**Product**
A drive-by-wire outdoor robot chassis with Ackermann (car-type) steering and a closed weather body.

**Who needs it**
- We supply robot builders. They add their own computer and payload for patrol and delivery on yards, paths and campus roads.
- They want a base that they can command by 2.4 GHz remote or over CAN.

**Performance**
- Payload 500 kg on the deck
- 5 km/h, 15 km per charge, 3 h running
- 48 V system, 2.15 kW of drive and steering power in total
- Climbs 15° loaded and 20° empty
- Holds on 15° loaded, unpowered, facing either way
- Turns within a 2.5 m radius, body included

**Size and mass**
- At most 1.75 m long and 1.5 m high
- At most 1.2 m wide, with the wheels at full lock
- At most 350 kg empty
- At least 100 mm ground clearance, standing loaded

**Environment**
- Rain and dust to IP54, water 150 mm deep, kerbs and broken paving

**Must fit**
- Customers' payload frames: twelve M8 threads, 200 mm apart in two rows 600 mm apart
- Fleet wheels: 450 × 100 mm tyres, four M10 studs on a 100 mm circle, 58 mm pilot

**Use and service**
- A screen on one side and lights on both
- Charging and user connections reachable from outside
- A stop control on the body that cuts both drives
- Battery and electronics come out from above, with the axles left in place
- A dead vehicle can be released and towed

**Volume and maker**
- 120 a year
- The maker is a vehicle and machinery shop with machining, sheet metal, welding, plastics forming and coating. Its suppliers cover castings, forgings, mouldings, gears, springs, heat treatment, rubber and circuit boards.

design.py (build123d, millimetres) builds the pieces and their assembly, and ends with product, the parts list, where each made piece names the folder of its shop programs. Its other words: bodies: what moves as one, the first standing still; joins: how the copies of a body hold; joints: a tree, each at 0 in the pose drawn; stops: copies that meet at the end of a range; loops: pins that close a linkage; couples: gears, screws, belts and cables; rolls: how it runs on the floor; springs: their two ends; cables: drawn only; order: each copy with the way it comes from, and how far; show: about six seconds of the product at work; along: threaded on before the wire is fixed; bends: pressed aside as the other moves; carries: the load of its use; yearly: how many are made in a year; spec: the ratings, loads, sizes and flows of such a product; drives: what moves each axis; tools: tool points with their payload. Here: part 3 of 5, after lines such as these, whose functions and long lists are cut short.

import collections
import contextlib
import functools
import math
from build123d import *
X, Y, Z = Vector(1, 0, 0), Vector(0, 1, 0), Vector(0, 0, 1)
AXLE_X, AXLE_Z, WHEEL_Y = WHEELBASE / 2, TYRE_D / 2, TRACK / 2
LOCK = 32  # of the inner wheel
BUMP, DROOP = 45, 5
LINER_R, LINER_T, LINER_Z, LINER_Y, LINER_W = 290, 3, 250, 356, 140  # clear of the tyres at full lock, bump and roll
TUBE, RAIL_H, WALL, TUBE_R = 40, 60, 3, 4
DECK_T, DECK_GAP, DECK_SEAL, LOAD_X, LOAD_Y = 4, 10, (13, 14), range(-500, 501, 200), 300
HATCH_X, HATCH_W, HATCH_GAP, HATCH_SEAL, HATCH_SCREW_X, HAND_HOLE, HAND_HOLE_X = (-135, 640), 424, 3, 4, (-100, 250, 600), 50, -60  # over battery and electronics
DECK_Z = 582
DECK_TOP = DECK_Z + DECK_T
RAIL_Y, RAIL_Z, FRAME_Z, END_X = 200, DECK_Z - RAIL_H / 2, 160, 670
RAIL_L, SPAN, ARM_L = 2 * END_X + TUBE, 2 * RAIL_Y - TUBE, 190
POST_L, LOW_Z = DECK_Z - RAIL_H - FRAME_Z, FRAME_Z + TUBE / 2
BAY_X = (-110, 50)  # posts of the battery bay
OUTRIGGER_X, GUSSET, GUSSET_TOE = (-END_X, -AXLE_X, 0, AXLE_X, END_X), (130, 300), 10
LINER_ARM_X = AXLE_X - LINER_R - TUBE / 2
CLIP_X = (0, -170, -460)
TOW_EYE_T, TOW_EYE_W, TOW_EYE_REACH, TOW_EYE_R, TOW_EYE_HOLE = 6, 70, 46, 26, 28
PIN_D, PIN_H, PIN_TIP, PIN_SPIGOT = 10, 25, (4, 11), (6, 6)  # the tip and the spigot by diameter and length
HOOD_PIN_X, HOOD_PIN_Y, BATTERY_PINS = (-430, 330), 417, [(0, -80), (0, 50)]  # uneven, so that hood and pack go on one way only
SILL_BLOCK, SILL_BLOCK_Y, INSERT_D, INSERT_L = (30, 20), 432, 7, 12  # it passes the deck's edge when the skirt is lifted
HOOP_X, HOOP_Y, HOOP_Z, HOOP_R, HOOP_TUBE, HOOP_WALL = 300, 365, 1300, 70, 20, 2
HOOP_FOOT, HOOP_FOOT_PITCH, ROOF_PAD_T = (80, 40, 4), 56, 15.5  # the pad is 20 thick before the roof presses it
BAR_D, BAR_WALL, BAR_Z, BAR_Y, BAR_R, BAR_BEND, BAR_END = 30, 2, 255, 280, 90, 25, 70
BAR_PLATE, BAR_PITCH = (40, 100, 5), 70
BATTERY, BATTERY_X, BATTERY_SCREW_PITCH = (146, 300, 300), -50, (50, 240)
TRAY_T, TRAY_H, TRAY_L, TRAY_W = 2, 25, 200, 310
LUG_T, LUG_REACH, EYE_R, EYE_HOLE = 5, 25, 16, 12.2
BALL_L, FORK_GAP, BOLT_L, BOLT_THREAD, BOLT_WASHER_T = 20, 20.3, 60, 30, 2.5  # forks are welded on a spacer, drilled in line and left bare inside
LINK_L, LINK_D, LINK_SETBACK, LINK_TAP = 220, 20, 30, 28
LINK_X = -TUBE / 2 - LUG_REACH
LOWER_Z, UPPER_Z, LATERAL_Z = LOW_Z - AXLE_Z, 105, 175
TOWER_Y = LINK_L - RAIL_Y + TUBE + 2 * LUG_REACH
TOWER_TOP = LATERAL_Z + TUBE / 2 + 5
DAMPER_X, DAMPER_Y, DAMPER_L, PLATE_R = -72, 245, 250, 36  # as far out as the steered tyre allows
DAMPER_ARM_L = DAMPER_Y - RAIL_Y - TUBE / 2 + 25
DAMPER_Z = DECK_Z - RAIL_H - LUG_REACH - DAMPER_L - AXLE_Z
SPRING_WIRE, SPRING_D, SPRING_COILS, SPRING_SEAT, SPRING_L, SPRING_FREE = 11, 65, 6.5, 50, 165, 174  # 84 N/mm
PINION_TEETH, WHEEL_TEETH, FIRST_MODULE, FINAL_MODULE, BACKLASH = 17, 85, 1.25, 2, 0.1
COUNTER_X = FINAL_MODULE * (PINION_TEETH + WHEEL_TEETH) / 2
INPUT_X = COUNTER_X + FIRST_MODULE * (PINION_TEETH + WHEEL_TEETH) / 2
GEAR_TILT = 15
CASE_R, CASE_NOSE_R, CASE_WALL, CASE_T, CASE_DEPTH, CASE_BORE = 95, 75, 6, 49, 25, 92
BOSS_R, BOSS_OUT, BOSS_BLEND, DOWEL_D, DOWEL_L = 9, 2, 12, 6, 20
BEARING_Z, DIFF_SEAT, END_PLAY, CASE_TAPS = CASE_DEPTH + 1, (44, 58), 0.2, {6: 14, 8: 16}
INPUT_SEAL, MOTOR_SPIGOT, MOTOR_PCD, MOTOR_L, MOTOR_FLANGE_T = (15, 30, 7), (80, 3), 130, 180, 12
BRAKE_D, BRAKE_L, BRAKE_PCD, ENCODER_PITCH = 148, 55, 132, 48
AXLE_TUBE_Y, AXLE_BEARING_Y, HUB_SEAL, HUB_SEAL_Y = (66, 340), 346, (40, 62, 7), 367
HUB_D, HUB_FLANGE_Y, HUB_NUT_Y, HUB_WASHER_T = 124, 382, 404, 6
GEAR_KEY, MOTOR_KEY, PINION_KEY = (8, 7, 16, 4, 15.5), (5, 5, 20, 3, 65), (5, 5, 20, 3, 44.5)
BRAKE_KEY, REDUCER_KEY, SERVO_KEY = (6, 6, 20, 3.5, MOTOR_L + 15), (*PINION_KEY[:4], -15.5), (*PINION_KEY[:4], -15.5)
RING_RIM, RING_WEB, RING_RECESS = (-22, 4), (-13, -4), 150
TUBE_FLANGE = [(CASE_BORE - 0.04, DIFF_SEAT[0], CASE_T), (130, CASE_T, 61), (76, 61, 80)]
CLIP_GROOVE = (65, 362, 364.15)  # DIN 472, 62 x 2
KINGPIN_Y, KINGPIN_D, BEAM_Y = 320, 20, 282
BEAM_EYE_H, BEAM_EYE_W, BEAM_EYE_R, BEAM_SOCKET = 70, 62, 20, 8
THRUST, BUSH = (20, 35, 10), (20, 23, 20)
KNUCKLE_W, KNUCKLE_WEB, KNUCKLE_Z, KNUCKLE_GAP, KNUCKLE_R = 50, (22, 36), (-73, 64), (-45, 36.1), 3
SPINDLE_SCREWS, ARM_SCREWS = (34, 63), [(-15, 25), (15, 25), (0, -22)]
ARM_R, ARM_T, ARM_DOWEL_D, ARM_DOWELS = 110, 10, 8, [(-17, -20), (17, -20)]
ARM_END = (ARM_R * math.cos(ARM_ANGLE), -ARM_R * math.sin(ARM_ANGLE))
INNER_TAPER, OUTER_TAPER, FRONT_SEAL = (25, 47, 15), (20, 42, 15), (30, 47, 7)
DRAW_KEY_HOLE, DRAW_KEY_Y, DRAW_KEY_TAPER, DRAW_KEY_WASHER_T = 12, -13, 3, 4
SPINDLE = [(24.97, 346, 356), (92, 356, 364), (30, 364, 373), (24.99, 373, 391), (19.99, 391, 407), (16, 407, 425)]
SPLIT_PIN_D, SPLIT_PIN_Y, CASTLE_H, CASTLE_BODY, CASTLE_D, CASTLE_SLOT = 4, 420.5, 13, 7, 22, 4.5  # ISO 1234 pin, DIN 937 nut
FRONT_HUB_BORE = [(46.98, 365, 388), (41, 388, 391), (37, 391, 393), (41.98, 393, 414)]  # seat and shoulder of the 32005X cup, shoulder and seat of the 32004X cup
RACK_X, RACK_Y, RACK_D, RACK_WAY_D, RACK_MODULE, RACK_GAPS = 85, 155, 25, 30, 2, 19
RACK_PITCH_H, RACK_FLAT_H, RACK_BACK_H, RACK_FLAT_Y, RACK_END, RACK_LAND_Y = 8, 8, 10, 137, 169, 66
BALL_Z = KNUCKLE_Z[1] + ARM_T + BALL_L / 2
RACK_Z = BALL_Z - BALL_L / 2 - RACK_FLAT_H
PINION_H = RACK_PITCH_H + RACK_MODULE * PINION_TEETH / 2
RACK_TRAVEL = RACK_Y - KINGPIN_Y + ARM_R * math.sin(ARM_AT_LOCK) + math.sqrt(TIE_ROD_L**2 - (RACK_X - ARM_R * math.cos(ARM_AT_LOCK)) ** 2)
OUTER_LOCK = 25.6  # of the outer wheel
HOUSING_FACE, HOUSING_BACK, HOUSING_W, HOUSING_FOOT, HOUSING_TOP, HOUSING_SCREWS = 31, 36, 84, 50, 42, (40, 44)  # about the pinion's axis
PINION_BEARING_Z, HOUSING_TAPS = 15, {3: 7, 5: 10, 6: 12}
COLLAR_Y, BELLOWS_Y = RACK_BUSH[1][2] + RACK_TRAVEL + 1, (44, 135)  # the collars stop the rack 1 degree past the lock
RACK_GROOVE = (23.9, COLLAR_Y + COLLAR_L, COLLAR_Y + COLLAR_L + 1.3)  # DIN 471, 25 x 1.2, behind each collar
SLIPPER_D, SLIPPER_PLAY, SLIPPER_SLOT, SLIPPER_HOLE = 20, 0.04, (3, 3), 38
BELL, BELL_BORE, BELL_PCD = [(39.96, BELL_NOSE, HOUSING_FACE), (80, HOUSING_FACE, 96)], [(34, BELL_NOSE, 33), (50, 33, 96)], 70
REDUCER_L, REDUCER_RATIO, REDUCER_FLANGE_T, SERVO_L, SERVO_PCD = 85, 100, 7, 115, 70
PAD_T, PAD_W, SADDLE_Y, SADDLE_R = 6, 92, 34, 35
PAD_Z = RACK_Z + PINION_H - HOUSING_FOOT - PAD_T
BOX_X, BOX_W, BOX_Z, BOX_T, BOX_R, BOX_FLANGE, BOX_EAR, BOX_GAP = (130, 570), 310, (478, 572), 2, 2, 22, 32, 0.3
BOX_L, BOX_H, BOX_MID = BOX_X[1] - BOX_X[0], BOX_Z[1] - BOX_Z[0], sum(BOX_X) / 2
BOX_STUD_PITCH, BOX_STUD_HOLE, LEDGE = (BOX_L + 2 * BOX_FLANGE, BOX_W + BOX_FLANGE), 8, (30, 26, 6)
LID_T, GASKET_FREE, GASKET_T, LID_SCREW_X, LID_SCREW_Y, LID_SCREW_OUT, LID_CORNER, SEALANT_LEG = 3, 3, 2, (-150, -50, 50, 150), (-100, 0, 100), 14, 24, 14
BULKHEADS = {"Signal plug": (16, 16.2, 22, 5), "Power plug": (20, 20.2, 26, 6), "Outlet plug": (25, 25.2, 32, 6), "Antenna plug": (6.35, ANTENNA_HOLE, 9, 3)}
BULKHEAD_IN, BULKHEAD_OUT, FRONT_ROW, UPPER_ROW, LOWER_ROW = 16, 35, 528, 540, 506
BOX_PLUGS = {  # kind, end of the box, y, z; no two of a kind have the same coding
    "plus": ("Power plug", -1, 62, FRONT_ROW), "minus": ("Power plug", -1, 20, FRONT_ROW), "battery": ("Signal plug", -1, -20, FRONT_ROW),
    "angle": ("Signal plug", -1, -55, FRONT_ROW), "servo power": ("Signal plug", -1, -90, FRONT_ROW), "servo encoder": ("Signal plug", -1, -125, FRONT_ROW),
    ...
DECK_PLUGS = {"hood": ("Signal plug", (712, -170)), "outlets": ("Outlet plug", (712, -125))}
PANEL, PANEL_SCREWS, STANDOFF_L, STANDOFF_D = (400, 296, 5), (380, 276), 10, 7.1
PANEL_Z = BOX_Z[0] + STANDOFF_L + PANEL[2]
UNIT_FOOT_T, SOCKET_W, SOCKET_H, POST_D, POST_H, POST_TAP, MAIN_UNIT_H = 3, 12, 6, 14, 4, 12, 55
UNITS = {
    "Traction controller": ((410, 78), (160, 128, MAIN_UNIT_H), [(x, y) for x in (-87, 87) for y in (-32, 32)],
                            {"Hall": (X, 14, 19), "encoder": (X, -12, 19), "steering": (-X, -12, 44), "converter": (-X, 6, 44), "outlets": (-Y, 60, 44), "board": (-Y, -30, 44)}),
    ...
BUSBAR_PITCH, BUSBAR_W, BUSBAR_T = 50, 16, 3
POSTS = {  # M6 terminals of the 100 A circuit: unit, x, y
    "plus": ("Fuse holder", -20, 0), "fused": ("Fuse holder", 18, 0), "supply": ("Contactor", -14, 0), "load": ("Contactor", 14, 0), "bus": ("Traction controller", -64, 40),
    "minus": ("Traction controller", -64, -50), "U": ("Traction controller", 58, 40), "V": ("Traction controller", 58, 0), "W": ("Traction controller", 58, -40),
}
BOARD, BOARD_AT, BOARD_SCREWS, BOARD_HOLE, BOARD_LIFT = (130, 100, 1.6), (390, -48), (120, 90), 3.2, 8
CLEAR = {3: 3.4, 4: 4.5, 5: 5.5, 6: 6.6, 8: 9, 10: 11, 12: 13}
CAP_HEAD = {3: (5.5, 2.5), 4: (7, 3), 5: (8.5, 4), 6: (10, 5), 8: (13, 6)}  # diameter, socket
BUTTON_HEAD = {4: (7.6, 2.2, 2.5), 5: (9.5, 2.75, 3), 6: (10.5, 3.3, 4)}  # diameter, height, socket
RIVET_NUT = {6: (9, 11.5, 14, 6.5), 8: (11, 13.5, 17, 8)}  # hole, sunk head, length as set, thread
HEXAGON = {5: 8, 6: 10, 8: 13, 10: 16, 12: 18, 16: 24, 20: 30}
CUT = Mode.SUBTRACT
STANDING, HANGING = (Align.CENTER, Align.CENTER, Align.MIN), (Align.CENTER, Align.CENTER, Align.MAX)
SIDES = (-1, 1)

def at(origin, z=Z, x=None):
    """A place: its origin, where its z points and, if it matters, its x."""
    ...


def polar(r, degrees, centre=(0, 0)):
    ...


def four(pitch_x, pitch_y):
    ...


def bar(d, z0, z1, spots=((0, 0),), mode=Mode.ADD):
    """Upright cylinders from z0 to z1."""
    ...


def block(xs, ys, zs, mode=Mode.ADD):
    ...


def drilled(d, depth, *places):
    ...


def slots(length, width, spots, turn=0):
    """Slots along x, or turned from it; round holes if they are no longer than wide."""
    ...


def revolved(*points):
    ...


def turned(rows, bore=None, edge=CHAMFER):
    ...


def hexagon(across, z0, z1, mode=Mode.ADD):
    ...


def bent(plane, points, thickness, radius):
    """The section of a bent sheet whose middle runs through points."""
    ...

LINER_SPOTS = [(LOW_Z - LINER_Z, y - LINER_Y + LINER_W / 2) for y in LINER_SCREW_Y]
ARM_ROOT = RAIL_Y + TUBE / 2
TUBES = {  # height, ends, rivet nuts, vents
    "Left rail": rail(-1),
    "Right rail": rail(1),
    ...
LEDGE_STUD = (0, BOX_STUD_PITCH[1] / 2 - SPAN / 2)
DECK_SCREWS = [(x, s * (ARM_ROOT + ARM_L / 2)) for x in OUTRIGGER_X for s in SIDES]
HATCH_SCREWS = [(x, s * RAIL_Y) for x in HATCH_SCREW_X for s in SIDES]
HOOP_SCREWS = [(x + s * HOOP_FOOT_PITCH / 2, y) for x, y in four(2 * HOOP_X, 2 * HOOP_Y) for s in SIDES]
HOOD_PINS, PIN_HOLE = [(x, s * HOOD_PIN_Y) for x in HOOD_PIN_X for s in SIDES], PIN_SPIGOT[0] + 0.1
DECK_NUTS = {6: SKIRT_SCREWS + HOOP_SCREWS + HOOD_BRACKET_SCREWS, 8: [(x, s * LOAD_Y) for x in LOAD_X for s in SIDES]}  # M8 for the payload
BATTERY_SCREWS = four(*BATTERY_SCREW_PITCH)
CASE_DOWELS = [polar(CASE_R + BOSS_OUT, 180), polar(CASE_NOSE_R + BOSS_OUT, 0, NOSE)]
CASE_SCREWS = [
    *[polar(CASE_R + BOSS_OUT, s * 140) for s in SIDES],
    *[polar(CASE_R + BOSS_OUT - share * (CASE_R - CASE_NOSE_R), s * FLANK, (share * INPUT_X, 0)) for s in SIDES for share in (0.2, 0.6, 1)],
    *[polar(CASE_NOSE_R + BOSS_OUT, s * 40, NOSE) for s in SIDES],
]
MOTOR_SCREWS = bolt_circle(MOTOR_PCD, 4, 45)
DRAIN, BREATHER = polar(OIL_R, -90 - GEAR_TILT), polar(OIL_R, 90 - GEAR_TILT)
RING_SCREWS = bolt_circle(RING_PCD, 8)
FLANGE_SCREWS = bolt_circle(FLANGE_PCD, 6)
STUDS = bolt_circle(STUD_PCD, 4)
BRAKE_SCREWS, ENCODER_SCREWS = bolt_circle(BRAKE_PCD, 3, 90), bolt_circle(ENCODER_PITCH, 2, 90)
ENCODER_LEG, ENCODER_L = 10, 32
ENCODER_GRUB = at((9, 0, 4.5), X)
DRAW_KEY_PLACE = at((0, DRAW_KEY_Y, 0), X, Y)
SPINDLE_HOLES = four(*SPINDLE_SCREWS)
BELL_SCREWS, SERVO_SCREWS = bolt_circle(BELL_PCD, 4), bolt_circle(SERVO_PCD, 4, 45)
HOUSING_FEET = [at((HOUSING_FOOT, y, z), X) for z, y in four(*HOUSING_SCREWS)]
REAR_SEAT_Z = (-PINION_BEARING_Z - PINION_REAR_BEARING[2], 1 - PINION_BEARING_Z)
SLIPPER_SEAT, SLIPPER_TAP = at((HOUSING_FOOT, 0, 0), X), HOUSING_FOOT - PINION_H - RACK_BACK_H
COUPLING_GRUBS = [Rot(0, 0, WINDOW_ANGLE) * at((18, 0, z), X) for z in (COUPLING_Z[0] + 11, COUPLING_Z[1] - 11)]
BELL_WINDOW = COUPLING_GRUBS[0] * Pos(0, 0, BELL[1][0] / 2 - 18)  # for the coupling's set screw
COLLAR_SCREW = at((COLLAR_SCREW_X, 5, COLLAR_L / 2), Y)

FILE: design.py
# ======== Electrics
BOX_SOCKETS = {lead: at((s * BOX_L / 2, y, z - BOX_Z[0]), X * s) for lead, (_, s, y, z) in BOX_PLUGS.items()}
LID_SCREWS = [*[(s * (BOX_L / 2 + LID_SCREW_OUT), y) for s in SIDES for y in LID_SCREW_Y], *[(x, s * (BOX_W / 2 + LID_SCREW_OUT)) for s in SIDES for x in LID_SCREW_X]]
BOX_CORNER, BOX_RELIEF, BOX_WING = BOX_T + BOX_R, BOX_T + BOX_R + 2, BOX_R + 1
BOX_LENGTHWISE, BOX_ACROSS = [[(s * x, z) for s in SIDES for x, z in (((size - BOX_T) / 2, BOX_T / 2), ((size - BOX_T) / 2, BOX_H - BOX_T / 2), (size / 2 + flange, BOX_H - BOX_T / 2))[::s]] for size, flange in ((BOX_L, BOX_EAR), (BOX_W, BOX_FLANGE))]

@functools.cache
def make_electronics_box():
    """All four walls have a flange for the lid's gasket; the ears of the end flanges sit on the frame's studs."""
    inside, rim, wing = BOX_W / 2 - BOX_T, (BOX_H - BOX_T, BOX_H), BOX_L / 2 + BOX_WING
    with BuildPart() as box:
        extrude(bent(Plane.XZ, BOX_LENGTHWISE, BOX_T, BOX_R), BOX_W / 2 - BOX_CORNER, both=True)
        extrude(bent(Plane.YZ, BOX_ACROSS, BOX_T, BOX_R), BOX_L / 2 - BOX_CORNER, both=True)
        for s in SIDES:  # walls and flanges close the corners
            block((-BOX_L / 2, BOX_L / 2), (s * inside, s * BOX_W / 2), (BOX_RELIEF, BOX_H - BOX_RELIEF))
            block((s * (BOX_L / 2 - BOX_T), s * BOX_L / 2), (BOX_GAP - inside, inside - BOX_GAP), (BOX_RELIEF, BOX_H - BOX_RELIEF))
            block((BOX_GAP - wing, wing - BOX_GAP), (s * (BOX_W / 2 + BOX_WING), s * (BOX_W / 2 + BOX_FLANGE)), rim)
            block((s * wing, s * (BOX_L / 2 + BOX_EAR)), (-BOX_W / 2 - BOX_FLANGE, BOX_W / 2 + BOX_FLANGE), rim)
        for lead, (kind, *_) in BOX_PLUGS.items():
            drilled(BULKHEADS[kind][1], BOX_T, BOX_SOCKETS[lead])
        bar(STANDOFF_D, 0, BOX_T, four(*PANEL_SCREWS), CUT)
        bar(STANDOFF_D, *rim, LID_SCREWS, CUT)
        bar(BOX_STUD_HOLE, *rim, four(*BOX_STUD_PITCH), CUT)
    return box.part


def corner_seal(side):
    """A bead of sealant up a corner of the box, which also fills the bend reliefs and the gap between the flanges."""
    with BuildPart() as seal:
        with BuildSketch():
            Polygon(*[(BOX_L / 2 - x, side * (BOX_W / 2 - y)) for x, y in ((0, 0), (SEALANT_LEG, 0), (0, SEALANT_LEG))[::side]], align=None)
        extrude(amount=BOX_H)
        block((BOX_L / 2 - BOX_CORNER, BOX_L / 2 + BOX_WING), (side * (BOX_W / 2 - BOX_CORNER), side * (BOX_W / 2 + BOX_WING)), (BOX_H - BOX_RELIEF, BOX_H))
        block((BOX_L / 2 + BOX_WING - BOX_GAP, BOX_L / 2 + BOX_WING), (side * BOX_W / 2, side * (BOX_W / 2 + BOX_FLANGE)), (BOX_H - BOX_T, BOX_H))
        add(make_electronics_box(), mode=CUT)
    return seal.part


def lid_outline(hole):
    with BuildSketch(mode=Mode.PRIVATE) as shape:
        Rectangle(BOX_L + 2 * BOX_FLANGE, BOX_W + 2 * BOX_FLANGE)
        chamfer(vertices(), LID_CORNER)
        with Locations(*LID_SCREWS):
            Circle(hole / 2, mode=CUT)
    return shape.sketch


def make_box_lid():
    with BuildPart() as lid:
        extrude(lid_outline(CLEAR[4]), LID_T)
    return lid.part


def make_lid_gasket():
    with BuildPart() as gasket:
        with BuildSketch():
            add(lid_outline(STANDOFF_D + 0.4))
            RectangleRounded(BOX_L - 2 * BOX_T, BOX_W - 2 * BOX_T, 5, mode=CUT)
        extrude(amount=GASKET_FREE)
    return gasket.part


UNIT_SCREWS = [(x - BOX_MID + dx, y + dy) for (x, y), _, screws, _ in UNITS.values() for dx, dy in screws]
BOARD_POSTS = [(BOARD_AT[0] - BOX_MID + dx, BOARD_AT[1] + dy) for dx, dy in four(*BOARD_SCREWS)]


def make_mounting_panel():
    with BuildPart() as panel:
        with BuildSketch():
            RectangleRounded(*PANEL[:2], 5)
        extrude(amount=PANEL[2])
        for d, spots in ((CLEAR[4], four(*PANEL_SCREWS)), (4, UNIT_SCREWS), (3, BOARD_POSTS)):
            bar(d, 0, PANEL[2], spots, CUT)
    return panel.part


def make_vehicle_board():
    with BuildPart() as board:
        with BuildSketch():
            Rectangle(*BOARD[:2])
        extrude(amount=BOARD[2])
        bar(BOARD_HOLE, 0, BOARD[2], four(*BOARD_SCREWS), CUT)
    return board.part


def unit_socket(name, lead):
    """The mouth of a socket, from the middle of its unit's foot."""
    _, size, _, sockets = UNITS[name]
    side, a, b = sockets[lead]
    face = Vector(a, b, size[2]) if side.Z else Vector(side.X * size[0] / 2, a, b) if side.X else Vector(a, side.Y * size[1] / 2, b)
    return at(face + side * SOCKET_H, side)


def unit_posts(name):
    return [(x, y) for unit, x, y in POSTS.values() if unit == name]


def panel_unit(name):
    _, size, screws, sockets = UNITS[name]
    with BuildPart() as unit:
        Box(*size, align=STANDING)
        chamfer(faces().sort_by(Axis.Z)[-1].edges(), 1.5)
        for x, y in screws:
            block((x - 6, x + 6), (y - 6, y + 6), (0, UNIT_FOOT_T))
            block((x / 2 - 6, x + 6) if x > 0 else (x - 6, x / 2 + 6), (y / 2 - 6, y + 6) if y > 0 else (y - 6, y / 2 + 6), (0, UNIT_FOOT_T))
        bar(CLEAR[4], 0, UNIT_FOOT_T, screws, CUT)
        with Locations(*[unit_socket(name, lead) for lead in sockets]):
            Box(SOCKET_W, SOCKET_W, SOCKET_H, align=HANGING)
            Box(SOCKET_W - 3, SOCKET_W - 3, 1.5, align=HANGING, mode=CUT)
        if posts := unit_posts(name):
            bar(POST_D, size[2], size[2] + POST_H, posts)
            bar(6, size[2] + POST_H - POST_TAP, size[2] + POST_H, posts, CUT)
    return unit.part


def make_busbar():
    with BuildPart() as busbar:
        extrude(slots(BUSBAR_PITCH + BUSBAR_W, BUSBAR_W, [(BUSBAR_PITCH / 2, 0)]), BUSBAR_T, dir=Z)
        bar(CLEAR[6], 0, BUSBAR_T, [(0, 0), (BUSBAR_PITCH, 0)], CUT)
    return busbar.part


RING_LUG_T, RING_LUG_L, RING_LUG_D = 2, 24, 7.5


def make_ring_lug():
    with BuildPart() as lug:
        extrude(slots(20, 12, [(4, 0)]), RING_LUG_T, dir=Z)
        with Locations(at((RING_LUG_L, 0, RING_LUG_D / 2), X)):
            Cylinder(RING_LUG_D / 2, 12, align=HANGING)
            Cylinder(2.75, 10, align=HANGING, mode=CUT)
        bar(6.4, 0, RING_LUG_T, mode=CUT)
    return lug.part


PAD_GAP = STANDOFF_L - BOX_T


def make_heat_pad():
    """It leads the traction controller's heat from the panel into the box's floor."""
    with BuildPart() as pad:
        Box(150, 100, PAD_GAP + 1, align=STANDING)
    return pad.part


BATTERY_TAP, BATTERY_POST_H, BATTERY_KEY_Y = 12, 26, -110


def make_battery():
    height = BATTERY[2]
    with BuildPart() as battery:
        Box(*BATTERY, align=STANDING)
        fillet(edges().filter_by(Axis.Z), 6)
        bar(6, 0, BATTERY_TAP, BATTERY_SCREWS, CUT)
        bar(PIN_D + 0.3, 0, PIN_H + 2, BATTERY_PINS, CUT)
        for y in (*[BOX_PLUGS[lead][2] for lead in ("plus", "minus", "battery")], BATTERY_KEY_Y):  # covered terminals, the management's plug and the key's
            block((-15, 15), (y - 13, y + 13), (height, height + BATTERY_POST_H))
        block((-52, -32), (-70, 70), (height, height + 36))  # handle
        block((-52, -32), (-58, 58), (height, height + 28), CUT)
    return battery.part


def bulkhead_plug(kind):
    """The socket and the plug that locks onto it as one"""
    m = BULKHEADS[kind][0]
    with BuildPart() as plug:
        revolve(turned([(m, -BULKHEAD_IN, 0), (1.4 * m, 0, 3), (1.2 * m, 3, 20), (0.95 * m, 20, BULKHEAD_OUT)]), Axis.Z)
    return plug.part


def bulkhead_nut(kind):
    m, _, across, height = BULKHEADS[kind]
    return nut(m, across, height)


CLIP_DROP, CLIP_R, CLIP_H, CLIP_T = 17, 9, 11.8, 2


def make_cable_clip():
    """Band and lining as one"""
    with BuildPart() as clip:
        block((-7.5, 7.5), (-CLIP_DROP, 7.5), (0, CLIP_T))
        with Locations(at((0, -CLIP_DROP, CLIP_H + 0.1), X)):
            Cylinder(CLIP_H, 17.4)
            Cylinder(CLIP_R, 17.4, mode=CUT)
        bar(6.4, 0, CLIP_T, mode=CUT)
    return clip.part


# ======== Standard parts
def ring(bore, outside, height):
    with BuildPart() as part:
        bar(outside, 0, height)
        bar(bore, 0, height, mode=CUT)
    return part.part


def cap_screw(m, length):
    head, socket = CAP_HEAD[m]
    with BuildPart() as screw:
        revolve(turned([(m, -length, 0), (head, 0, m)], edge=m / 15), Axis.Z)
        hexagon(socket, 0.45 * m, m, CUT)
    return screw.part


def button_screw(m, length):
    head, height, socket = BUTTON_HEAD[m]
    with BuildPart() as screw:
        with BuildSketch(Plane.XZ):
            with BuildLine():
                Polyline((0.4 * m, height), (0, height), (0, -length), (m / 2, -length), (m / 2, 0), (head / 2, 0), (head / 2, 0.15 * height))
                RadiusArc((head / 2, 0.15 * height), (0.4 * m, height), -0.6 * head)
            make_face()
        revolve(axis=Axis.Z)
        hexagon(socket, 0.35 * height, height, CUT)
    return screw.part


def set_screw(m, length):
    with BuildPart() as screw:
        revolve(turned([(m, -length, 0)], edge=m / 10), Axis.Z)
        hexagon(m / 2, -length / 3, 0, CUT)
    return screw.part


def hexagon_bolt(m, length, head):
    with BuildPart() as bolt:
        bar(m, -length, 0)
        hexagon(HEXAGON[m], 0, head)
    return bolt.part


def nut(m, across, height, collar=0, flange=0):
    with BuildPart() as part:
        hexagon(across, 0, height)
        if collar:
            bar(across - 1, height, height + collar)
        if flange:
            bar(flange, 0, 1.5)
        bar(m, 0, height + collar, mode=CUT)
    return part.part


def ball_path(size):
    return size[0] + 0.32 * (size[1] - size[0])


def ball_row(size, play, balls):
    """The steps of a ball bearing's inner ring, with its row of balls if that is drawn."""
    d, low, high = ball_path(size) + 2 * play, size[2] / 4 - play, 3 * size[2] / 4 + play
    return [(d, 0, low), (d + 0.36 * (size[1] - size[0]), low, high), (d, high, size[2])] if balls else [(d, 0, size[2])]


def inner_ring(size, balls=False):
    with BuildPart() as inner:
        revolve(turned(ball_row(size, 0, balls), [(size[0], 0, size[2])], 0), Axis.Z)
    return inner.part


def outer_ring(size, balls=False):
    with BuildPart() as outer:
        revolve(turned([(size[1], 0, size[2])], ball_row(size, 0.03, balls), 0), Axis.Z)
    return outer.part


def taper_race(size, z):
    """The radius at which a taper bearing's rollers meet its cup; the cone's back face is z = 0."""
    return size[1] / 2 - 1.2 - 0.28 * (z - 3)


def taper_cone(size):
    bore, _, width = size
    with BuildPart() as cone:
        revolve(revolved((bore / 2, 0), (bore / 2 + 4, 0), (taper_race(size, 3) - 0.05, 3), (taper_race(size, width - 1) - 0.05, width - 1), (bore / 2 + 3, width), (bore / 2, width)), Axis.Z)
    return cone.part


def taper_cup(size):
    _, outside, width = size
    with BuildPart() as cup:
        revolve(revolved((taper_race(size, 3), 3), (outside / 2, 3), (outside / 2, width), (taper_race(size, width), width)), Axis.Z)
    return cup.part


def shaft_seal(size):
    bore, outside, width = size
    with BuildPart() as seal:
        revolve(revolved((bore / 2, 1), (bore / 2 + 2, 0), (bore / 2 + 2.5, width - 2), (outside / 2 - 2, width - 2), (outside / 2 - 2, 0), (outside / 2, 0), (outside / 2, width), (bore / 2 + 1, width)), Axis.Z)
    return seal.part


def parallel_key(key):
    width, height, length = key[:3]
    with BuildPart() as part:
        with BuildSketch():
            SlotOverall(length, width)
        extrude(amount=height)
    return part.part


def make_circlip():
    with BuildPart() as clip:
        bar(CLIP_GROOVE[0], 0, 2)
        bar(54, 0, 2, [(1.2, 0)], CUT)
        block((0, 40), (-6, 6), (0, 2), CUT)
    return clip.part


def dowel(d):
    with BuildPart() as pin:
        revolve(turned([(d, 0, DOWEL_L)]), Axis.Z)
    return pin.part


def rivet_nut(m, closed=False):
    """As long as when it is set; the fold behind the wall is left out"""
    hole, head, length, threaded = RIVET_NUT[m]
    neck = m / 2 + 0.6
    with BuildPart() as part:
        revolve(revolved((neck, 0), (neck, threaded - length), (m / 2, threaded - length), (m / 2, -length), (hole / 2 - 0.4, -length), (hole / 2, 0.4 - length), (hole / 2, (hole - head) / 2), (head / 2, 0)), Axis.Z)
        if closed:
            revolve(turned([(hole - 0.8, -length - 6, -length)], edge=0), Axis.Z)
            bar(m, -length - 4.5, -length, mode=CUT)
    return part.part


def make_insert():
    with BuildPart() as insert:
        bar(INSERT_D, -INSERT_L, 0)
        bar(6, -INSERT_L, 0, mode=CUT)
    return insert.part


def make_box_stud():
    with BuildPart() as stud:
        revolve(turned([(6, 0, 16)]), Axis.Z)
    return stud.part


STANDOFF_TAP = 6.5


def make_standoff():
    with BuildPart() as standoff:
        bar(STANDOFF_D, 0, STANDOFF_L)
        bar(4, STANDOFF_L - STANDOFF_TAP, STANDOFF_L, mode=CUT)
    return standoff.part


def oil_plug(height):
    with BuildPart() as plug:
        revolve(turned([(12, -12, 0), (17, 0, height)]), Axis.Z)
        hexagon(6, height - 5, height, CUT)
    return plug.part


def make_board_post():
    with BuildPart() as post:
        hexagon(5.5, 0, BOARD_LIFT)
        bar(3, -6, 0)
        bar(3, 1.5, BOARD_LIFT, mode=CUT)
    return post.part


# ======== Where each copy lies, what it moves with, how it is joined, and when it goes in
PLACES, BODIES, JOINS, STEPS = collections.defaultdict(list), {"frame": []}, [], [[]]
JOINTS, LOOPS, COUPLES, SPRINGS, STOPS = [], [], [], [], []
ENDS, HANDS = {"front": -AXLE_X, "rear": AXLE_X}, {"left": -1, "right": 1}
FLIP = Rot(180, 0, 0)


def xyz(v):
    return [round(c, 4) + 0.0 for c in Vector(v)]


def up(z):
    return Pos(0, 0, z)


def out(place, length):
    """A move along a place's z."""
    return Plane(place).z_dir * length


def lay(piece, place, body="frame", **joins):
    PLACES[piece].append(place)
    copy = f"{piece}-{len(PLACES[piece])}"
    if body:
        BODIES.setdefault(body, []).append(copy)
    for kind, others in joins.items():
        JOINS.extend([copy, other, kind] for other in ([others] if isinstance(others, str) else others))
    return copy


def step(copies, *moves):
    """moves lead from the copies' place outward."""
    way = {"path": [xyz(m) for m in moves]} if len(moves) > 1 else {"from": xyz(moves[0].normalized()), "travel": round(moves[0].length)} if moves else {}
    STEPS[-1].append({"put": list(copies), **way})


def put(piece, place, body, *moves, **joins):
    copy = lay(piece, place, body, **joins)
    step([copy], *moves)
    return copy


def fit(piece, places, body="frame", travel=40, then=(), **joins):
    """Copies that go in against their own z; those that point one way go in one step. then."""
    ways = collections.defaultdict(list)
    for place in places:
        ways[tuple(xyz(out(place, travel)))].append(lay(piece, place, body, **joins))
    for way, copies in ways.items():
        step(copies, Vector(way), *then)
    return [copy for copies in ways.values() for copy in copies]


def pour(copies):
    """Sealant or adhesive that is laid on wet."""
    STEPS[-1].append({"put": copies, "in_place": "poured"})
    return copies


def spread_on(place, spots, z):
    return [place * Pos(x, y, z) for x, y in spots]


@contextlib.contextmanager
def group(name, *moves):
    STEPS.append([])
    yield
    steps = STEPS.pop()
    STEPS[-1].append({"group": name, "steps": steps})
    step(["@" + name], *moves)


def joint(name, kind, on, place, moves=None, **words):
    JOINTS.append({"name": name, "type": kind, "on": on, "moves": moves or name, "at": xyz(place.position), "axis": xyz(out(place, 1)), **words})


def bearing(code, place, housing, shaft, travel, inner=None, outer=None):
    rings = [lay(f"Bearing {code} outer", place, housing, press=outer or []), lay(f"Bearing {code} inner", place, shaft, press=inner or [])]
    step(rings, out(place, travel))
    return rings


def key_in(place, key, d, body):
    """A parallel key in the seat on a shaft's +x."""
    seat = place * at((d / 2 - key[3], 0, key[4]), X, Z)
    return put("Key {}x{}x{}".format(*key), seat, body, out(seat, 20))


def weld_lugs(eye, body, base):
    """eye: the ball's centre, with the bolt on z and x pointing away from the base."""
    step([lay("Lug", eye * up(z), body, weld=base) for z in (FORK_GAP / 2, -FORK_GAP / 2 - LUG_T)], Plane(eye).x_dir * 30)


def bolt_eye(eye, body, head=FORK_GAP / 2 + LUG_T, tail=FORK_GAP / 2 + LUG_T, then=()):
    """The ball lies on the bolt's plain shank."""
    fit("Bolt M12x60", [eye * up(head)], body, BOLT_L + 5, then)
    fit("Washer M12", [eye * FLIP * up(tail)], body, BOLT_THREAD + 2)
    fit("Lock nut M12", [eye * FLIP * up(tail + BOLT_WASHER_T)], body, BOLT_THREAD)


def link_eyes(x):
    """For each link of the axle at x: its eye on the frame and its eye on the axle."""
    def trailing(y, z, heads):
        return [at((x + LINK_X - reach, y, AXLE_Z + z), Y * head, way) for reach, way, head in zip((LINK_L, 0), (X, -X), heads)]
    foot = TOWER_Y - TUBE / 2 - LUG_REACH
    lateral = [at((x, foot - reach, AXLE_Z + LATERAL_Z), X, way) for reach, way in ((LINK_L, Y), (0, -Y))]
    return {"left link": trailing(-RAIL_Y, LOWER_Z, (-1, -1)), "right link": trailing(RAIL_Y, LOWER_Z, (1, 1)), "upper link": trailing(TOWER_Y, UPPER_Z, (-1, 1)), "lateral rod": lateral}


def damper_eyes(x, s):
    foot = Vector(x + DAMPER_X, s * DAMPER_Y, AXLE_Z + DAMPER_Z)
    return at(foot + Z * DAMPER_L, -X, -Z), at(foot, Y * s, Z)


def flank(x, s, y, z):
    """A place whose y points at the flank."""
    return at((x, s * y, z), Z, X * s)


def set_rivet_nuts(m, seats):
    """seats: each nut's place and the copy that it is set in."""
    ways = collections.defaultdict(list)
    for place, holder in seats:
        ways[tuple(xyz(out(place, 25)))].append(lay(f"Rivet nut M{m}", place, crimp=holder))
    for way, nuts in ways.items():
        step(nuts, Vector(way))


def lay_frame():
    """MIG welded in a jig, then powder coated; rivet nuts and plugs go in last."""
    top, inner = DECK_Z - TUBE / 2, RAIL_Y - TUBE / 2
    rails, posts, tubes, sills, ends, damper_arms = {}, {}, {}, {}, [], []
    for hand, s in HANDS.items():
        rails[s] = put(f"{hand.title()} rail", at((0, s * RAIL_Y, RAIL_Z), X, Y), "frame", *[Z * 100] * (s > 0))
    for x in (-END_X, -AXLE_X, BAY_X[1], END_X):
        put("Cross tube", at((x, -inner, top), Y, X), "frame", Z * 60, weld=rails.values())
    for x in (-END_X, *BAY_X, END_X):
        for s in SIDES:
            posts[x, s] = put("Bay post" if x in BAY_X else "Post", at((x, s * RAIL_Y, FRAME_Z), Z, X * x), "frame", -Z * 40, weld=rails[s])
        for z in (AXLE_Z + UPPER_Z, LOW_Z) if x + LINK_L - 2 * LINK_X in ENDS.values() else (LOW_Z,):
            tubes[x, z] = put("Cross tube", at((x, -inner, z), Y, X), "frame", -Z * 250, weld=[posts[x, s] for s in SIDES])
    with group("battery tray", Z * 40):
        tray = put("Battery tray", BATTERY_PLACE * up(-TRAY_T), "frame", weld=[tubes[x, LOW_Z] for x in BAY_X])
        fit("Locating pin", spread_on(BATTERY_PLACE, BATTERY_PINS, 0), weld=tray)  # welded at their spigots, from below
    for s in SIDES:
        sills[s] = put("Sill", at((BAY_X[0] + TUBE / 2, s * RAIL_Y, LOW_Z), X, Y), "frame", -Z * 60, weld=[posts[x, s] for x in BAY_X])
        put("Gusset", at((TUBE / 2 - END_X, s * RAIL_Y + LUG_T / 2, DECK_Z - RAIL_H), -Y, X), "frame", (X - Z) * 30, weld=[posts[-END_X, s], rails[s]])
        put("Tow eye", at((s * END_X, 0, FRAME_Z - TOW_EYE_T), Z, X * s), "frame", -Z * 30, weld=tubes[s * END_X, LOW_Z])
        step([lay("Ledge", flank(BOX_MID + t * BOX_STUD_PITCH[0] / 2, s, SPAN / 2, BOX_Z[1] - BOX_T - LEDGE[2]), weld=rails[s]) for t in SIDES], Y * -s * 30)
    for end, x in ENDS.items():
        eyes, base = link_eyes(x), x - LINK_L + 2 * LINK_X
        drop_post = put("Drop post", at((x, -RAIL_Y, DECK_Z - RAIL_H), -Z), "frame", -Z * 250, weld=rails[-1])
        for name, holder in zip(eyes, (posts[base, -1], posts[base, 1], tubes[base, AXLE_Z + UPPER_Z], drop_post)):
            weld_lugs(eyes[name][0], "frame", holder)
        for s in SIDES:
            root = at((x + DAMPER_X, s * ARM_ROOT, RAIL_Z), Y * s, X)
            arm = put("Damper arm", root, "frame", Y * s * 40, weld=rails[s])
            weld_lugs(damper_eyes(x, s)[0], "frame", arm)
            damper_arms.append((arm, root * up(DAMPER_ARM_L)))
    for s in SIDES:
        arms = [("Outrigger", x, top, -s, rails[s]) for x in OUTRIGGER_X]
        for t in SIDES:
            arms.append(("Liner arm", t * END_X, LOW_Z, -t, posts[t * END_X, s]))
            arms.append((f"Stay arm {'A' if s == t else 'B'}", t * LINER_ARM_X, LOW_Z, t, posts.get((t * LINER_ARM_X, s), sills[s])))
        places = [at((x, s * ARM_ROOT, z), Y * s, X * facing) for _, x, z, facing, _ in arms]
        welded = [lay(arm[0], place, weld=arm[-1]) for arm, place in zip(arms, places)]
        step(welded, Y * s * 40)
        ends += [(arm, place * up(ARM_L)) for arm, place in zip(welded, places)]
    set_rivet_nuts(6, [(place * nut, f"{name}-{k}") for name, (_, _, nuts, _) in TUBES.items() for k, place in enumerate(PLACES[name], 1) for nut in nuts])
    for s in SIDES:
        step([lay("Tube plug", place, press=arm) for arm, place in ends if place.position.Y * s > 0], Y * s * 30)
        step([lay("Rail plug", at((s * RAIL_L / 2, t * RAIL_Y, RAIL_Z), X * s, Y), press=rails[t]) for t in SIDES], X * s * 30)
    step([lay("Tube plug", Pos(x, s * RAIL_Y, FRAME_Z) * FLIP, press=post) for (x, s), post in posts.items()], -Z * 30)
    for arm, place in damper_arms:
        fit("Rail plug", [place], press=arm)
    step([lay("Box stud", ledge * Pos(LEDGE_STUD), press=f"Ledge-{k}") for k, ledge in enumerate(PLACES["Ledge"], 1)], -Z * 30)


def weld_axle_fittings(x, s, body, tube):
    """The plates for a lower link and a damper; on the right also the tower for the upper link and the lateral rod."""
    if s > 0:
        tower = put("Tower", Pos(x, TOWER_Y, AXLE_Z), body, Z * 40, weld=tube)
        for name in ("upper link", "lateral rod"):
            weld_lugs(link_eyes(x)[name][1], body, tower)
    for name, middle in (("Axle plate", RAIL_Y), ("Damper plate", DAMPER_Y)):
        step([lay(name, at((x, s * middle + y, AXLE_Z), -Y, X), body, weld=tube) for y in (-FORK_GAP / 2, FORK_GAP / 2 + LUG_T)], Y * s * 180)


def plug_tower(x, body):
    fit("Tube plug", [Pos(x, TOWER_Y, AXLE_Z + TOWER_TOP)], body, press=f"Tower-{len(PLACES['Tower'])}")


def wheel_axis(x, s):
    return at((x, 0, AXLE_Z), Y * s, X)


def fit_studs(axis, body):
    fit("Wheel stud", [place * FLIP for place in spread_on(axis, STUDS, HUB_FLANGE_Y)], body, 45)


GEARS = at((AXLE_X, 0, AXLE_Z), Y, polar(1, GEAR_TILT)[0] * X + polar(1, GEAR_TILT)[1] * Z)
COUNTER, INPUT = GEARS * Pos(COUNTER_X, 0), GEARS * Pos(INPUT_X, 0)
MOTOR = INPUT * up(CASE_T)
BRAKE = MOTOR * up(MOTOR_L)


def lay_gear_case(body):
    case = put("Gear case", GEARS, body)
    fit("Dowel", spread_on(GEARS * FLIP, [(x, -y) for x, y in CASE_DOWELS], -DOWEL_L / 2), body, press=case)
    rings = bearing(6202, INPUT * up(BEARING_Z), body, "motor rotor", -60)
    with group("gear set", -Y * 120):  # the ring gear runs between the first gear and a bearing, so the two shafts are meshed on the bench and lowered together, each in its own gripper
        with group("differential"):
            unit = [lay("Differential", GEARS, "differential"), *[lay("Side gear", wheel_axis(AXLE_X, s), f"rear {hand} wheel") for hand, s in HANDS.items()]]
            step(unit)
            put("Ring gear", GEARS, "differential", Y * 90)
            fit("Cap screw M8x20", spread_on(GEARS, RING_SCREWS, RING_WEB[1]), "differential")
            for side in (GEARS, GEARS * FLIP):
                bearing(6007, side * up(DIFF_SEAT[0]), body, "differential", 30, inner=unit[0])
        with group("countershaft", Plane(GEARS).x_dir * 60):
            countershaft = put("Countershaft", COUNTER, "countershaft")
            key_in(COUNTER, GEAR_KEY, 25, "countershaft")
            put("First gear", COUNTER, "countershaft", Y * 50, press=countershaft)
            for side in (COUNTER, COUNTER * FLIP):  # pressed with the shaft's other end on the anvil
                bearing(6204, side * up(BEARING_Z), body, "countershaft", 30, inner=countershaft)
    shaft = put("Input shaft", INPUT, "motor rotor", -Y * 130, press=rings[1])
    bearing(6202, INPUT * FLIP * up(BEARING_Z), body, "motor rotor", 40, inner=shaft)
    cover = GEARS * FLIP
    put("Gear cover", cover, body, -Y * 80)  # on liquid gasket, like both axle flanges
    fit("Cap screw M6x60", spread_on(cover, CASE_SCREWS, CASE_T), body, 70)
    fit("Copper ring", spread_on(cover, [DRAIN, BREATHER], CASE_T), body)
    fit("Drain plug", spread_on(cover, [DRAIN], CASE_T + 1.5), body)
    fit("Breather", spread_on(cover, [BREATHER], CASE_T + 1.5), body)
    fit("Input seal", [INPUT * up(CASE_T - MOTOR_SPIGOT[1] - INPUT_SEAL[2])], body, 60, press=case)
    for name, place in (("differential", GEARS), ("countershaft", COUNTER), ("motor rotor", INPUT)):
        joint(name, "hinge", body, place)
    COUPLES.append({"follows": "countershaft", "drive": "differential", "ratio": -WHEEL_TEETH / PINION_TEETH, "between": ["Countershaft-1", "Ring gear-1"]})
    COUPLES.append({"follows": "motor rotor", "drive": "countershaft", "ratio": -WHEEL_TEETH / PINION_TEETH, "between": ["Input shaft-1", "First gear-1"]})


def lay_rear_end(hand, s, body):
    axis, wheel = wheel_axis(AXLE_X, s), f"rear {hand} wheel"
    with group(f"{hand} axle tube", Y * s * 60):  # seats, spigot and face are machined after welding
        tube = put("Axle tube", axis, body)
        weld_axle_fittings(AXLE_X, s, body, tube)
        put("Tube flange", axis, body, -Y * s * 40, weld=tube)
        housing = put("Bearing housing", axis, body, Y * s * 40, weld=tube)
    for spot, place in zip(FLANGE_SCREWS, spread_on(axis, FLANGE_SCREWS, TUBE_FLANGE[1][2])):
        fit("Cap screw M8x25", [place], body, 28, [X * math.copysign(40, spot[0]), Z * -s * math.copysign(200, spot[1] + 1)])
    with group(f"{hand} half shaft", Y * s * 400):
        shaft = put("Half shaft", axis, wheel)
        bearing(6206, axis * up(AXLE_BEARING_Y), body, wheel, 90, inner=shaft)
    fit("Circlip", [axis * up(CLIP_GROOVE[1])], body, 70, snap=housing)  # closed with pliers, it springs into its groove
    fit("Rear hub seal", [axis * up(HUB_SEAL_Y)], body, 70, press=housing)
    with group(f"{hand} rear hub", Y * s * 80):
        put("Rear hub", axis, wheel)
        fit_studs(axis, wheel)
    fit("Hub washer", [axis * up(HUB_NUT_Y)], wheel)
    fit("Hub nut", [axis * up(HUB_NUT_Y + HUB_WASHER_T)], wheel)
    joint(wheel, "hinge", body, at((AXLE_X, s * WHEEL_Y, AXLE_Z), Y))
    COUPLES.append({"follows": wheel, "drive": "differential", "ratio": 1, "between": [f"Side gear-{len(PLACES['Half shaft'])}", "Differential-1"], "unit": True})  # true when running straight; in a turn the differential lets the wheels differ


def fit_encoder(name, place, body, shaft):
    step([lay(f"{name} case", place, body), lay(f"{name} hub", place, shaft)], out(place, 30))
    fit("Cap screw M3x16", spread_on(place, ENCODER_SCREWS, ENCODER_LEG), body)
    fit("Set screw M3x5", [place * ENCODER_GRUB], shaft, 80)


def lay_rear_axle(body="rear axle"):
    lay_gear_case(body)
    for hand, s in HANDS.items():
        lay_rear_end(hand, s, body)
    plug_tower(AXLE_X, body)
    key_in(INPUT, MOTOR_KEY, 14, "motor rotor")
    step([lay("Motor stator", MOTOR, body), lay("Motor rotor", MOTOR, "motor rotor")], Y * 60)
    fit("Cap screw M8x25", spread_on(MOTOR, MOTOR_SCREWS, MOTOR_FLANGE_T), body, 200)
    key_in(MOTOR, BRAKE_KEY, 20, "motor rotor")
    step([lay("Brake magnet", BRAKE, body), lay("Brake disc", BRAKE, "motor rotor")], Y * 90)
    fit("Cap screw M6x65", spread_on(BRAKE, BRAKE_SCREWS, BRAKE_L), body, 75)
    fit_encoder("Motor encoder", BRAKE * up(BRAKE_L), body, "motor rotor")


def kingpin(s):
    return at((-AXLE_X, s * KINGPIN_Y, AXLE_Z), Z, X * s)

def lay_front_end(hand, s, body):
    pin, axis, knuckle, wheel = kingpin(s), wheel_axis(-AXLE_X, s), f"{hand} knuckle", f"front {hand} wheel"
    with group(knuckle, Y * s * 90):
        fork = put("Knuckle", pin, knuckle)
        fit("Kingpin bush", [pin * up(KNUCKLE_GAP[1]), pin * up(KNUCKLE_GAP[0]) * FLIP], knuckle, press=fork)
    thrust = pin * up(KNUCKLE_GAP[0])
    step([lay("Thrust bearing lower", thrust, knuckle), lay("Thrust bearing upper", thrust * up(THRUST[2] / 2 + 0.02), body)], X * 60)
    put("Kingpin shim", pin * up(BEAM_EYE_H / 2), body, X * 60)
    fit("Kingpin", [pin * Rot(0, 0, -90 - DRAW_KEY_TAPER)], body, 140)
    fit("Draw key", [pin * DRAW_KEY_PLACE], body, -90)
    fit("Heavy washer M8", [pin * DRAW_KEY_PLACE * up(BEAM_EYE_W / 2)], body)
    fit("Lock nut M8", [pin * DRAW_KEY_PLACE * up(BEAM_EYE_W / 2 + DRAW_KEY_WASHER_T)], body)
    fit("Kingpin cap", [pin * up(KNUCKLE_Z[0]) * FLIP], knuckle, press=fork)
    top = pin * up(KNUCKLE_Z[1])
    fit("Arm dowel", spread_on(top, ARM_DOWELS, -DOWEL_L / 2), knuckle, press=fork)
    put("Steering arm", top if s > 0 else top * up(ARM_T) * Rot(0, 180, 0), knuckle, Z * 30)
    fit("Cap screw M8x25", spread_on(top, ARM_SCREWS, ARM_T), knuckle)
    fit("Spindle", [axis], knuckle)
    fit("Cap screw M8x20", spread_on(axis, SPINDLE_HOLES, SPINDLE[1][2]), knuckle)
    inner, outer = axis * up(SPINDLE[2][2]), axis * up(FRONT_HUB_BORE[-1][1] + OUTER_TAPER[2]) * FLIP
    with group(f"{hand} front hub", Y * s * 80):
        hub = put("Front hub", axis, wheel)
        fit_studs(axis, wheel)
        for name, place in (("Inner", inner), ("Outer", outer)):
            step([lay(f"{name} taper cup", place, wheel, press=hub), lay(f"{name} taper cone", place, knuckle)], out(place, -40))
        fit("Front hub seal", [axis * up(FRONT_HUB_BORE[0][1] + FRONT_SEAL[2]) * FLIP], wheel, press=hub)
    fit("Spindle washer", [outer * FLIP], knuckle)
    put("Castle nut", outer * FLIP * up(3), knuckle, Y * s * 40)
    put("Split pin", axis * up(SPLIT_PIN_Y), knuckle, X * 40)
    fit("Grease cap", [axis], wheel, press=hub)
    joint(knuckle, "hinge", body, pin, range=[-LOCK, OUTER_LOCK] if s > 0 else [-OUTER_LOCK, LOCK])
    joint(wheel, "hinge", knuckle, at((-AXLE_X, s * WHEEL_Y, AXLE_Z), Y))


PINION = at((RACK_X - AXLE_X, 0, AXLE_Z + RACK_Z + PINION_H), -X, -Z)
RACK = at((RACK_X - AXLE_X, 0, AXLE_Z + RACK_Z), Y, Z)
REDUCER = PINION * up(BELL[1][2])
SERVO = REDUCER * up(REDUCER_L)
ANGLE_ENCODER = PINION * up(-HOUSING_BACK) * FLIP


def lay_steering_gear(body):
    housing = put("Steering housing", PINION, body)
    rear = bearing(6202, PINION * up(REAR_SEAT_Z[0]), body, "pinion", 70)
    fit("Rack bush", [RACK * FLIP, RACK], body, press=housing)
    rack = put("Rack", RACK, "rack", Y * 240)
    with group("pinion", -X * 100):
        pinion = put("Steering pinion", PINION, "pinion", press=rear[1])
        bearing(6203, PINION * up(PINION_BEARING_Z), body, "pinion", 60, inner=pinion)
        key_in(PINION, PINION_KEY, 16, "pinion")
    fit("Input seal", [ANGLE_ENCODER * up(-INPUT_SEAL[2])], body, press=housing)
    fit("Rack slipper", [PINION * at((PINION_H + RACK_BACK_H + SLIPPER_PLAY, 0, 0), -X)], body, -40)
    fit("Slipper nut", [PINION * SLIPPER_SEAT], body)
    for side in (RACK * FLIP, RACK):
        fit("Rack collar", [side * up(COLLAR_Y)], "rack", 80, clamp=rack)
        fit("Cap screw M6x12", [side * up(COLLAR_Y) * COLLAR_SCREW], "rack")
        fit("Rack circlip", [side * up(RACK_GROOVE[1])], "rack", 60, snap=rack)  # opened with pliers, it springs into its groove
        bellows = put("Bellows", side, None, out(side, 130))
        SPRINGS.append({"copy": bellows, **{word: [holder, xyz((side * up(y)).position)] for word, holder, y in zip(("from", "to"), (body, "rack"), BELLOWS_Y)}})
    bell = put("Bell", PINION, body, -X * 80)
    with group("reducer", -X * 80):
        step([lay("Reducer case", REDUCER, body), lay("Reducer carrier", REDUCER, "pinion"), lay("Reducer sun", REDUCER, "servo rotor")])
        key_in(REDUCER, REDUCER_KEY, 16, "pinion")
        put("Coupling", PINION, "pinion", X * 40)
        fit("Set screw M5x10", [PINION * COUPLING_GRUBS[1]], "pinion")
    fit("Cap screw M5x80", spread_on(REDUCER, BELL_SCREWS, REDUCER_FLANGE_T), body, 90)
    fit("Set screw M5x10", [PINION * COUPLING_GRUBS[0]], "pinion", 50)
    fit("Hole plug", [PINION * BELL_WINDOW], body, press=bell)
    with group("servo", -X * 50):
        step([lay("Servo stator", SERVO, body), lay("Servo rotor", SERVO, "servo rotor")])
        key_in(SERVO, SERVO_KEY, 14, "servo rotor")
    fit("Cap screw M4x16", spread_on(SERVO, SERVO_SCREWS, REDUCER_FLANGE_T), body, 130)
    fit_encoder("Angle encoder", ANGLE_ENCODER, body, "pinion")
    joint("steering", "slide", body, RACK, "rack", range=[-round(RACK_TRAVEL, 2), round(RACK_TRAVEL, 2)])
    for name in ("pinion", "servo rotor"):
        joint(name, "hinge", body, PINION)
    COUPLES.append({"follows": "pinion", "drive": "steering", "ratio": -math.degrees(2 / (RACK_MODULE * PINION_TEETH)), "between": [pinion, rack]})
    COUPLES.append({"follows": "servo rotor", "drive": "pinion", "ratio": REDUCER_RATIO, "between": ["Reducer sun-1", "Reducer carrier-1"], "unit": True})


def lay_link(piece, body, eyes, bodies, *moves):
    """A bar with a rod end and a jam nut at each end; the balls stay with what their bolts are in."""
    start, end = (eye.position for eye in eyes)
    with group(body, *moves):
        put(piece, at(start, end - start), body)
        for eye, holder in zip(eyes, bodies):
            with group(f"{body} end on {holder}", Plane(eye).x_dir * -40):
                step([lay("Rod end", eye, body), lay("Rod end ball", eye, holder)])
                fit("Jam nut M12", [eye * at((LINK_SETBACK - 6, 0, 0), X)], body)


def lay_front_axle(body="front axle"):
    beam, centre = put("Front beam", wheel_axis(-AXLE_X, 1), body), Pos(-AXLE_X, 0, AXLE_Z)
    saddles = [put("Saddle", centre * at((0, s * SADDLE_Y + LUG_T / 2, 0), -Y, X), body, Y * s * 280, weld=beam) for s in SIDES]
    put("Steering pad", centre * up(PAD_Z), body, Z * 30, weld=saddles)
    for s in SIDES:
        weld_axle_fittings(-AXLE_X, s, body, beam)
    for s in SIDES:
        put("Beam eye", kingpin(s), body, Y * s * 30, weld=beam)  # both are faced and reamed after welding
    plug_tower(-AXLE_X, body)
    for hand, s in HANDS.items():
        lay_front_end(hand, s, body)
    with group("steering gear", Z * 200):
        lay_steering_gear(body)
    fit("Cap screw M6x16", [PINION * foot * up(PAD_T) for foot in HOUSING_FEET], body)
    for hand, s in HANDS.items():
        rod, knuckle = f"{hand} tie rod", f"{hand} knuckle"
        inner, outer = [centre.position + Vector(x, s * y, BALL_Z) for x, y in ((RACK_X, RACK_Y), (ARM_END[0], KINGPIN_Y + ARM_END[1]))]
        ends = [at(inner, Z, outer - inner), at(outer, Z, inner - outer)]
        lay_link("Tie rod", rod, ends, ["rack", knuckle], Z * 60)
        bolt_eye(ends[0], "rack", BALL_L / 2, BALL_L / 2 + 2 * RACK_FLAT_H)
        bolt_eye(ends[1], knuckle, BALL_L / 2, BALL_L / 2 + ARM_T)
        joint(rod, "hinge", "rack", ends[0], range=[-20, 20])  # both ends are balls, but the linkage stays in one plane
        LOOPS.append({"between": [rod, knuckle], "at": xyz(outer), "axis": [0, 0, 1]})


def lay_damper(name, x, s, axle):
    top, foot = damper_eyes(x, s)
    place, rod = Pos(foot.position), f"{name} rod"
    with group(name, -Z * 150):
        step([lay("Damper body", place, name), lay("Damper rod", place, rod), lay("Damper ball", top), lay("Damper ball", foot, axle)])
        spring = put("Coil spring", place * up(SPRING_SEAT), None, Z * 230)
        put("Spring retainer", place * up(SPRING_SEAT + SPRING_L), rod, -X * 70)
    bolt_eye(top, "frame")
    SPRINGS.append({"copy": spring, "from": [name, xyz(foot.position + Z * SPRING_SEAT)], "to": [rod, xyz(foot.position + Z * (SPRING_SEAT + SPRING_L))]})
    joint(rod, "ball", "frame", Pos(top.position), range={"tilt": [0, 1.4], "lean": [-3.8, 3.8], "turn": [-5, 5]})  # what full bump and full roll ask of it
    joint(name, "slide", rod, place, range=[-DROOP, BUMP])
    LOOPS.append({"between": [name, axle], "at": xyz(foot.position), "type": "ball"})
    STOPS.extend({"joint": name, "at": end, "between": [f"Damper {part}-{len(PLACES['Damper rod'])}" for part in ("body", "rod")]} for end in (-DROOP, BUMP))


def hang_axle(end, x, build):
    axle = f"{end} axle"
    for hand, s in HANDS.items():
        lay_damper(f"{end} {hand} damper", x, s, axle)
    with group(axle, -Z * 320):
        build()
    for s in SIDES:
        bolt_eye(damper_eyes(x, s)[1], axle)
    for name, eyes in link_eyes(x).items():
        body, along = f"{end} {name}", eyes[1].position - eyes[0].position
        lay_link("Link", body, eyes, ["frame", axle], *{"upper link": [Z * 60], "lateral rod": [Z * 60]}.get(name, [-Z * 80]))
        for eye, holder in zip(eyes, ("frame", axle)):
            bolt_eye(eye, holder, then=[Z * 250] if name == "lateral rod" else [Z * 300 - Y * 45] * ((name, holder) == ("upper link", axle)))
        joint(body, "ball", "frame", at(eyes[0].position, along), range=[-12, 12])  # the rod end's own swing; the dampers' stops end it at 11.8
        if name == "left link":
            joint(axle, "ball", body, at(eyes[1].position, along), range=[-12, 12])
        else:
            LOOPS.append({"between": [body, axle], "at": xyz(eyes[1].position), "type": "ball"})


BOX = Pos(BOX_MID, 0, BOX_Z[0])
BATTERY_PLACE = Pos(BATTERY_X, 0, FRAME_Z + TUBE + TRAY_T)
BOARD_Z = PANEL_Z + BOARD_LIFT
DECK = up(DECK_TOP)
SOCKETS = {**{lead: (BOX_PLUGS[lead][0], BOX * place) for lead, place in BOX_SOCKETS.items()}, **{f"deck {lead}": (kind, DECK * Pos(spot)) for lead, (kind, spot) in DECK_PLUGS.items()}}
UNIT_PLACES = {name: Pos(*spot, PANEL_Z) for name, (spot, *_) in UNITS.items()}
TERMINALS = {post: UNIT_PLACES[unit] * Pos(x, y, MAIN_UNIT_H + POST_H) for post, (unit, x, y) in POSTS.items()}
RING_LUGS = {post: TERMINALS[post] * Rot(0, 0, turn) for post, turn in (("plus", -90), ("minus", 180), ("U", 0), ("V", 0), ("W", 0))}


def fit_bulkheads(leads, wall):
    for kind in BULKHEADS:
        places = [SOCKETS[lead][1] for lead in leads if SOCKETS[lead][0] == kind]
        fit(kind, places)
        fit(f"{kind} nut", [place * FLIP * up(wall) for place in places], travel=20)


def lay_deck():
    clips = [at((x, -SPAN / 2, RAIL_Z), Y, -X) for x in CLIP_X]
    fit("Cable clip", clips)  # each is closed round the leads that it carries
    fit("Button screw M6x20", [clip * up(CLIP_T) for clip in clips])
    with group("deck", Z * 40):
        deck = put("Deck", up(DECK_Z), "frame")
        fit("Locating pin", spread_on(DECK, HOOD_PINS, 0), weld=deck)
        for m, spots in DECK_NUTS.items():
            set_rivet_nuts(m, [(place, deck) for place in spread_on(DECK, spots, 0)])
        fit_bulkheads([f"deck {lead}" for lead in DECK_PLUGS], DECK_T)
    fit("Button screw M6x20", spread_on(DECK, DECK_SCREWS, 0))


def lay_panel(panel):
    put("Mounting panel", panel * up(-PANEL[2]), "frame")
    step([lay(name, place) for name, place in UNIT_PLACES.items()], Z * 20)
    fit("Button screw M4x8", spread_on(panel, UNIT_SCREWS, UNIT_FOOT_T), travel=70)
    fit("Board post", spread_on(panel, BOARD_POSTS, 0))
    fit("Vehicle board", [Pos(*BOARD_AT, BOARD_Z)], travel=70)
    fit("Cap screw M3x6", spread_on(panel, BOARD_POSTS, BOARD_LIFT + BOARD[2]), travel=70)
    fit("Busbar", [TERMINALS[post] for post in ("fused", "load")])
    fit("Ring lug", RING_LUGS.values())
    fit("Cap screw M6x12", [place * up(RING_LUG_T if post in RING_LUGS else BUSBAR_T) for post, place in TERMINALS.items()])


def lay_electrics():
    """The box is wired and closed on the bench; it and the battery go in, and come out, through the deck's hatch."""
    panel = Pos(BOX_MID, 0, PANEL_Z)
    with group("electronics box", Z * 130):
        box = put("Electronics box", BOX, "frame")
        fit("Standoff", spread_on(BOX, four(*PANEL_SCREWS), 0), travel=-20, crimp=box)
        fit("Lid standoff", spread_on(BOX, LID_SCREWS, BOX_H - BOX_T), travel=-10, press=box)
        pour([lay(f"{hand.title()} corner seal", BOX * Rot(0, 0, turn), glue=box) for hand in HANDS for turn in (0, 180)])
        fit_bulkheads(BOX_PLUGS, BOX_T)
        fit("Heat pad", [Pos(*UNITS["Traction controller"][0], BOX_Z[0] + BOX_T)], travel=110, glue=box)
        with group("panel", Z * 130):
            lay_panel(panel)
        fit("Button screw M4x10", spread_on(panel, four(*PANEL_SCREWS), 0), travel=120)
        with group("lid", Z * 30):
            lid = put("Box lid", BOX * up(BOX_H + GASKET_T), "frame")
            put("Lid gasket", BOX * up(BOX_H + GASKET_T - GASKET_FREE), "frame", -Z * 10, glue=lid)
        fit("Button screw M4x8", spread_on(BOX, LID_SCREWS, BOX_H + GASKET_T + LID_T))
    fit("Flange nut M6", spread_on(BOX, four(*BOX_STUD_PITCH), BOX_H))
    put("Battery", BATTERY_PLACE, "frame", Z * 400)
    fit("Cap screw M6x12", [place * FLIP for place in spread_on(BATTERY_PLACE, BATTERY_SCREWS, -TRAY_T)], travel=70)
    with group("hatch", Z * 30):
        hatch = put("Hatch", up(DECK_Z), "frame")
        fit("Hatch seal", [up(DECK_Z)], glue=hatch)
    fit("Button screw M6x20", spread_on(DECK, HATCH_SCREWS, 0))
    fit("Hatch plug", [DECK * Pos(HAND_HOLE_X, 0)], press=hatch)


def lay_superstructure():
    for s in SIDES:
        plates = [at((s * (END_X + TUBE / 2), t * RAIL_Y, BAR_Z), X * s, Y) for t in SIDES]
        with group(f"impact bar {len(PLACES['Impact bar']) + 1}", X * s * 80):
            impact_bar = put("Impact bar", at((s * (END_X + TUBE / 2 + BAR_PLATE[2] + BAR_D / 2), 0, BAR_Z), Z, X * s), "frame")
            fit("Bar plate", plates, travel=-60, weld=impact_bar)
        fit("Button screw M6x20", [plate * Pos(0, t * BAR_PITCH / 2, BAR_PLATE[2]) for plate in plates for t in SIDES])
    for s in SIDES:
        liners = [at((t * AXLE_X, s * LINER_Y + t * LINER_W / 2, LINER_Z), Y * -t, X * t) for t in SIDES]
        step([lay("Wheel liner", liner) for liner in liners], Y * s * 160)
        fit("Button screw M6x20", [liner * at((t * (LINER_R - LINER_T), *spot), X * -t) for liner in liners for t in SIDES for spot in LINER_SPOTS], travel=25)
    for x in (-HOOP_X, HOOP_X):
        with group(f"hoop {len(PLACES['Hoop']) + 1}", Z * 60):
            hoop = put("Hoop", DECK * Pos(x, 0, HOOP_FOOT[2]), "frame")
            fit("Hoop foot", spread_on(DECK, [(x, s * HOOP_Y) for s in SIDES], 0), travel=-30, weld=hoop)
            fit("Roof pad", [Pos(x, 0, HOOP_Z + HOOP_TUBE / 2)], glue=hoop)
    fit("Button screw M6x20", spread_on(DECK, HOOP_SCREWS, HOOP_FOOT[2]))
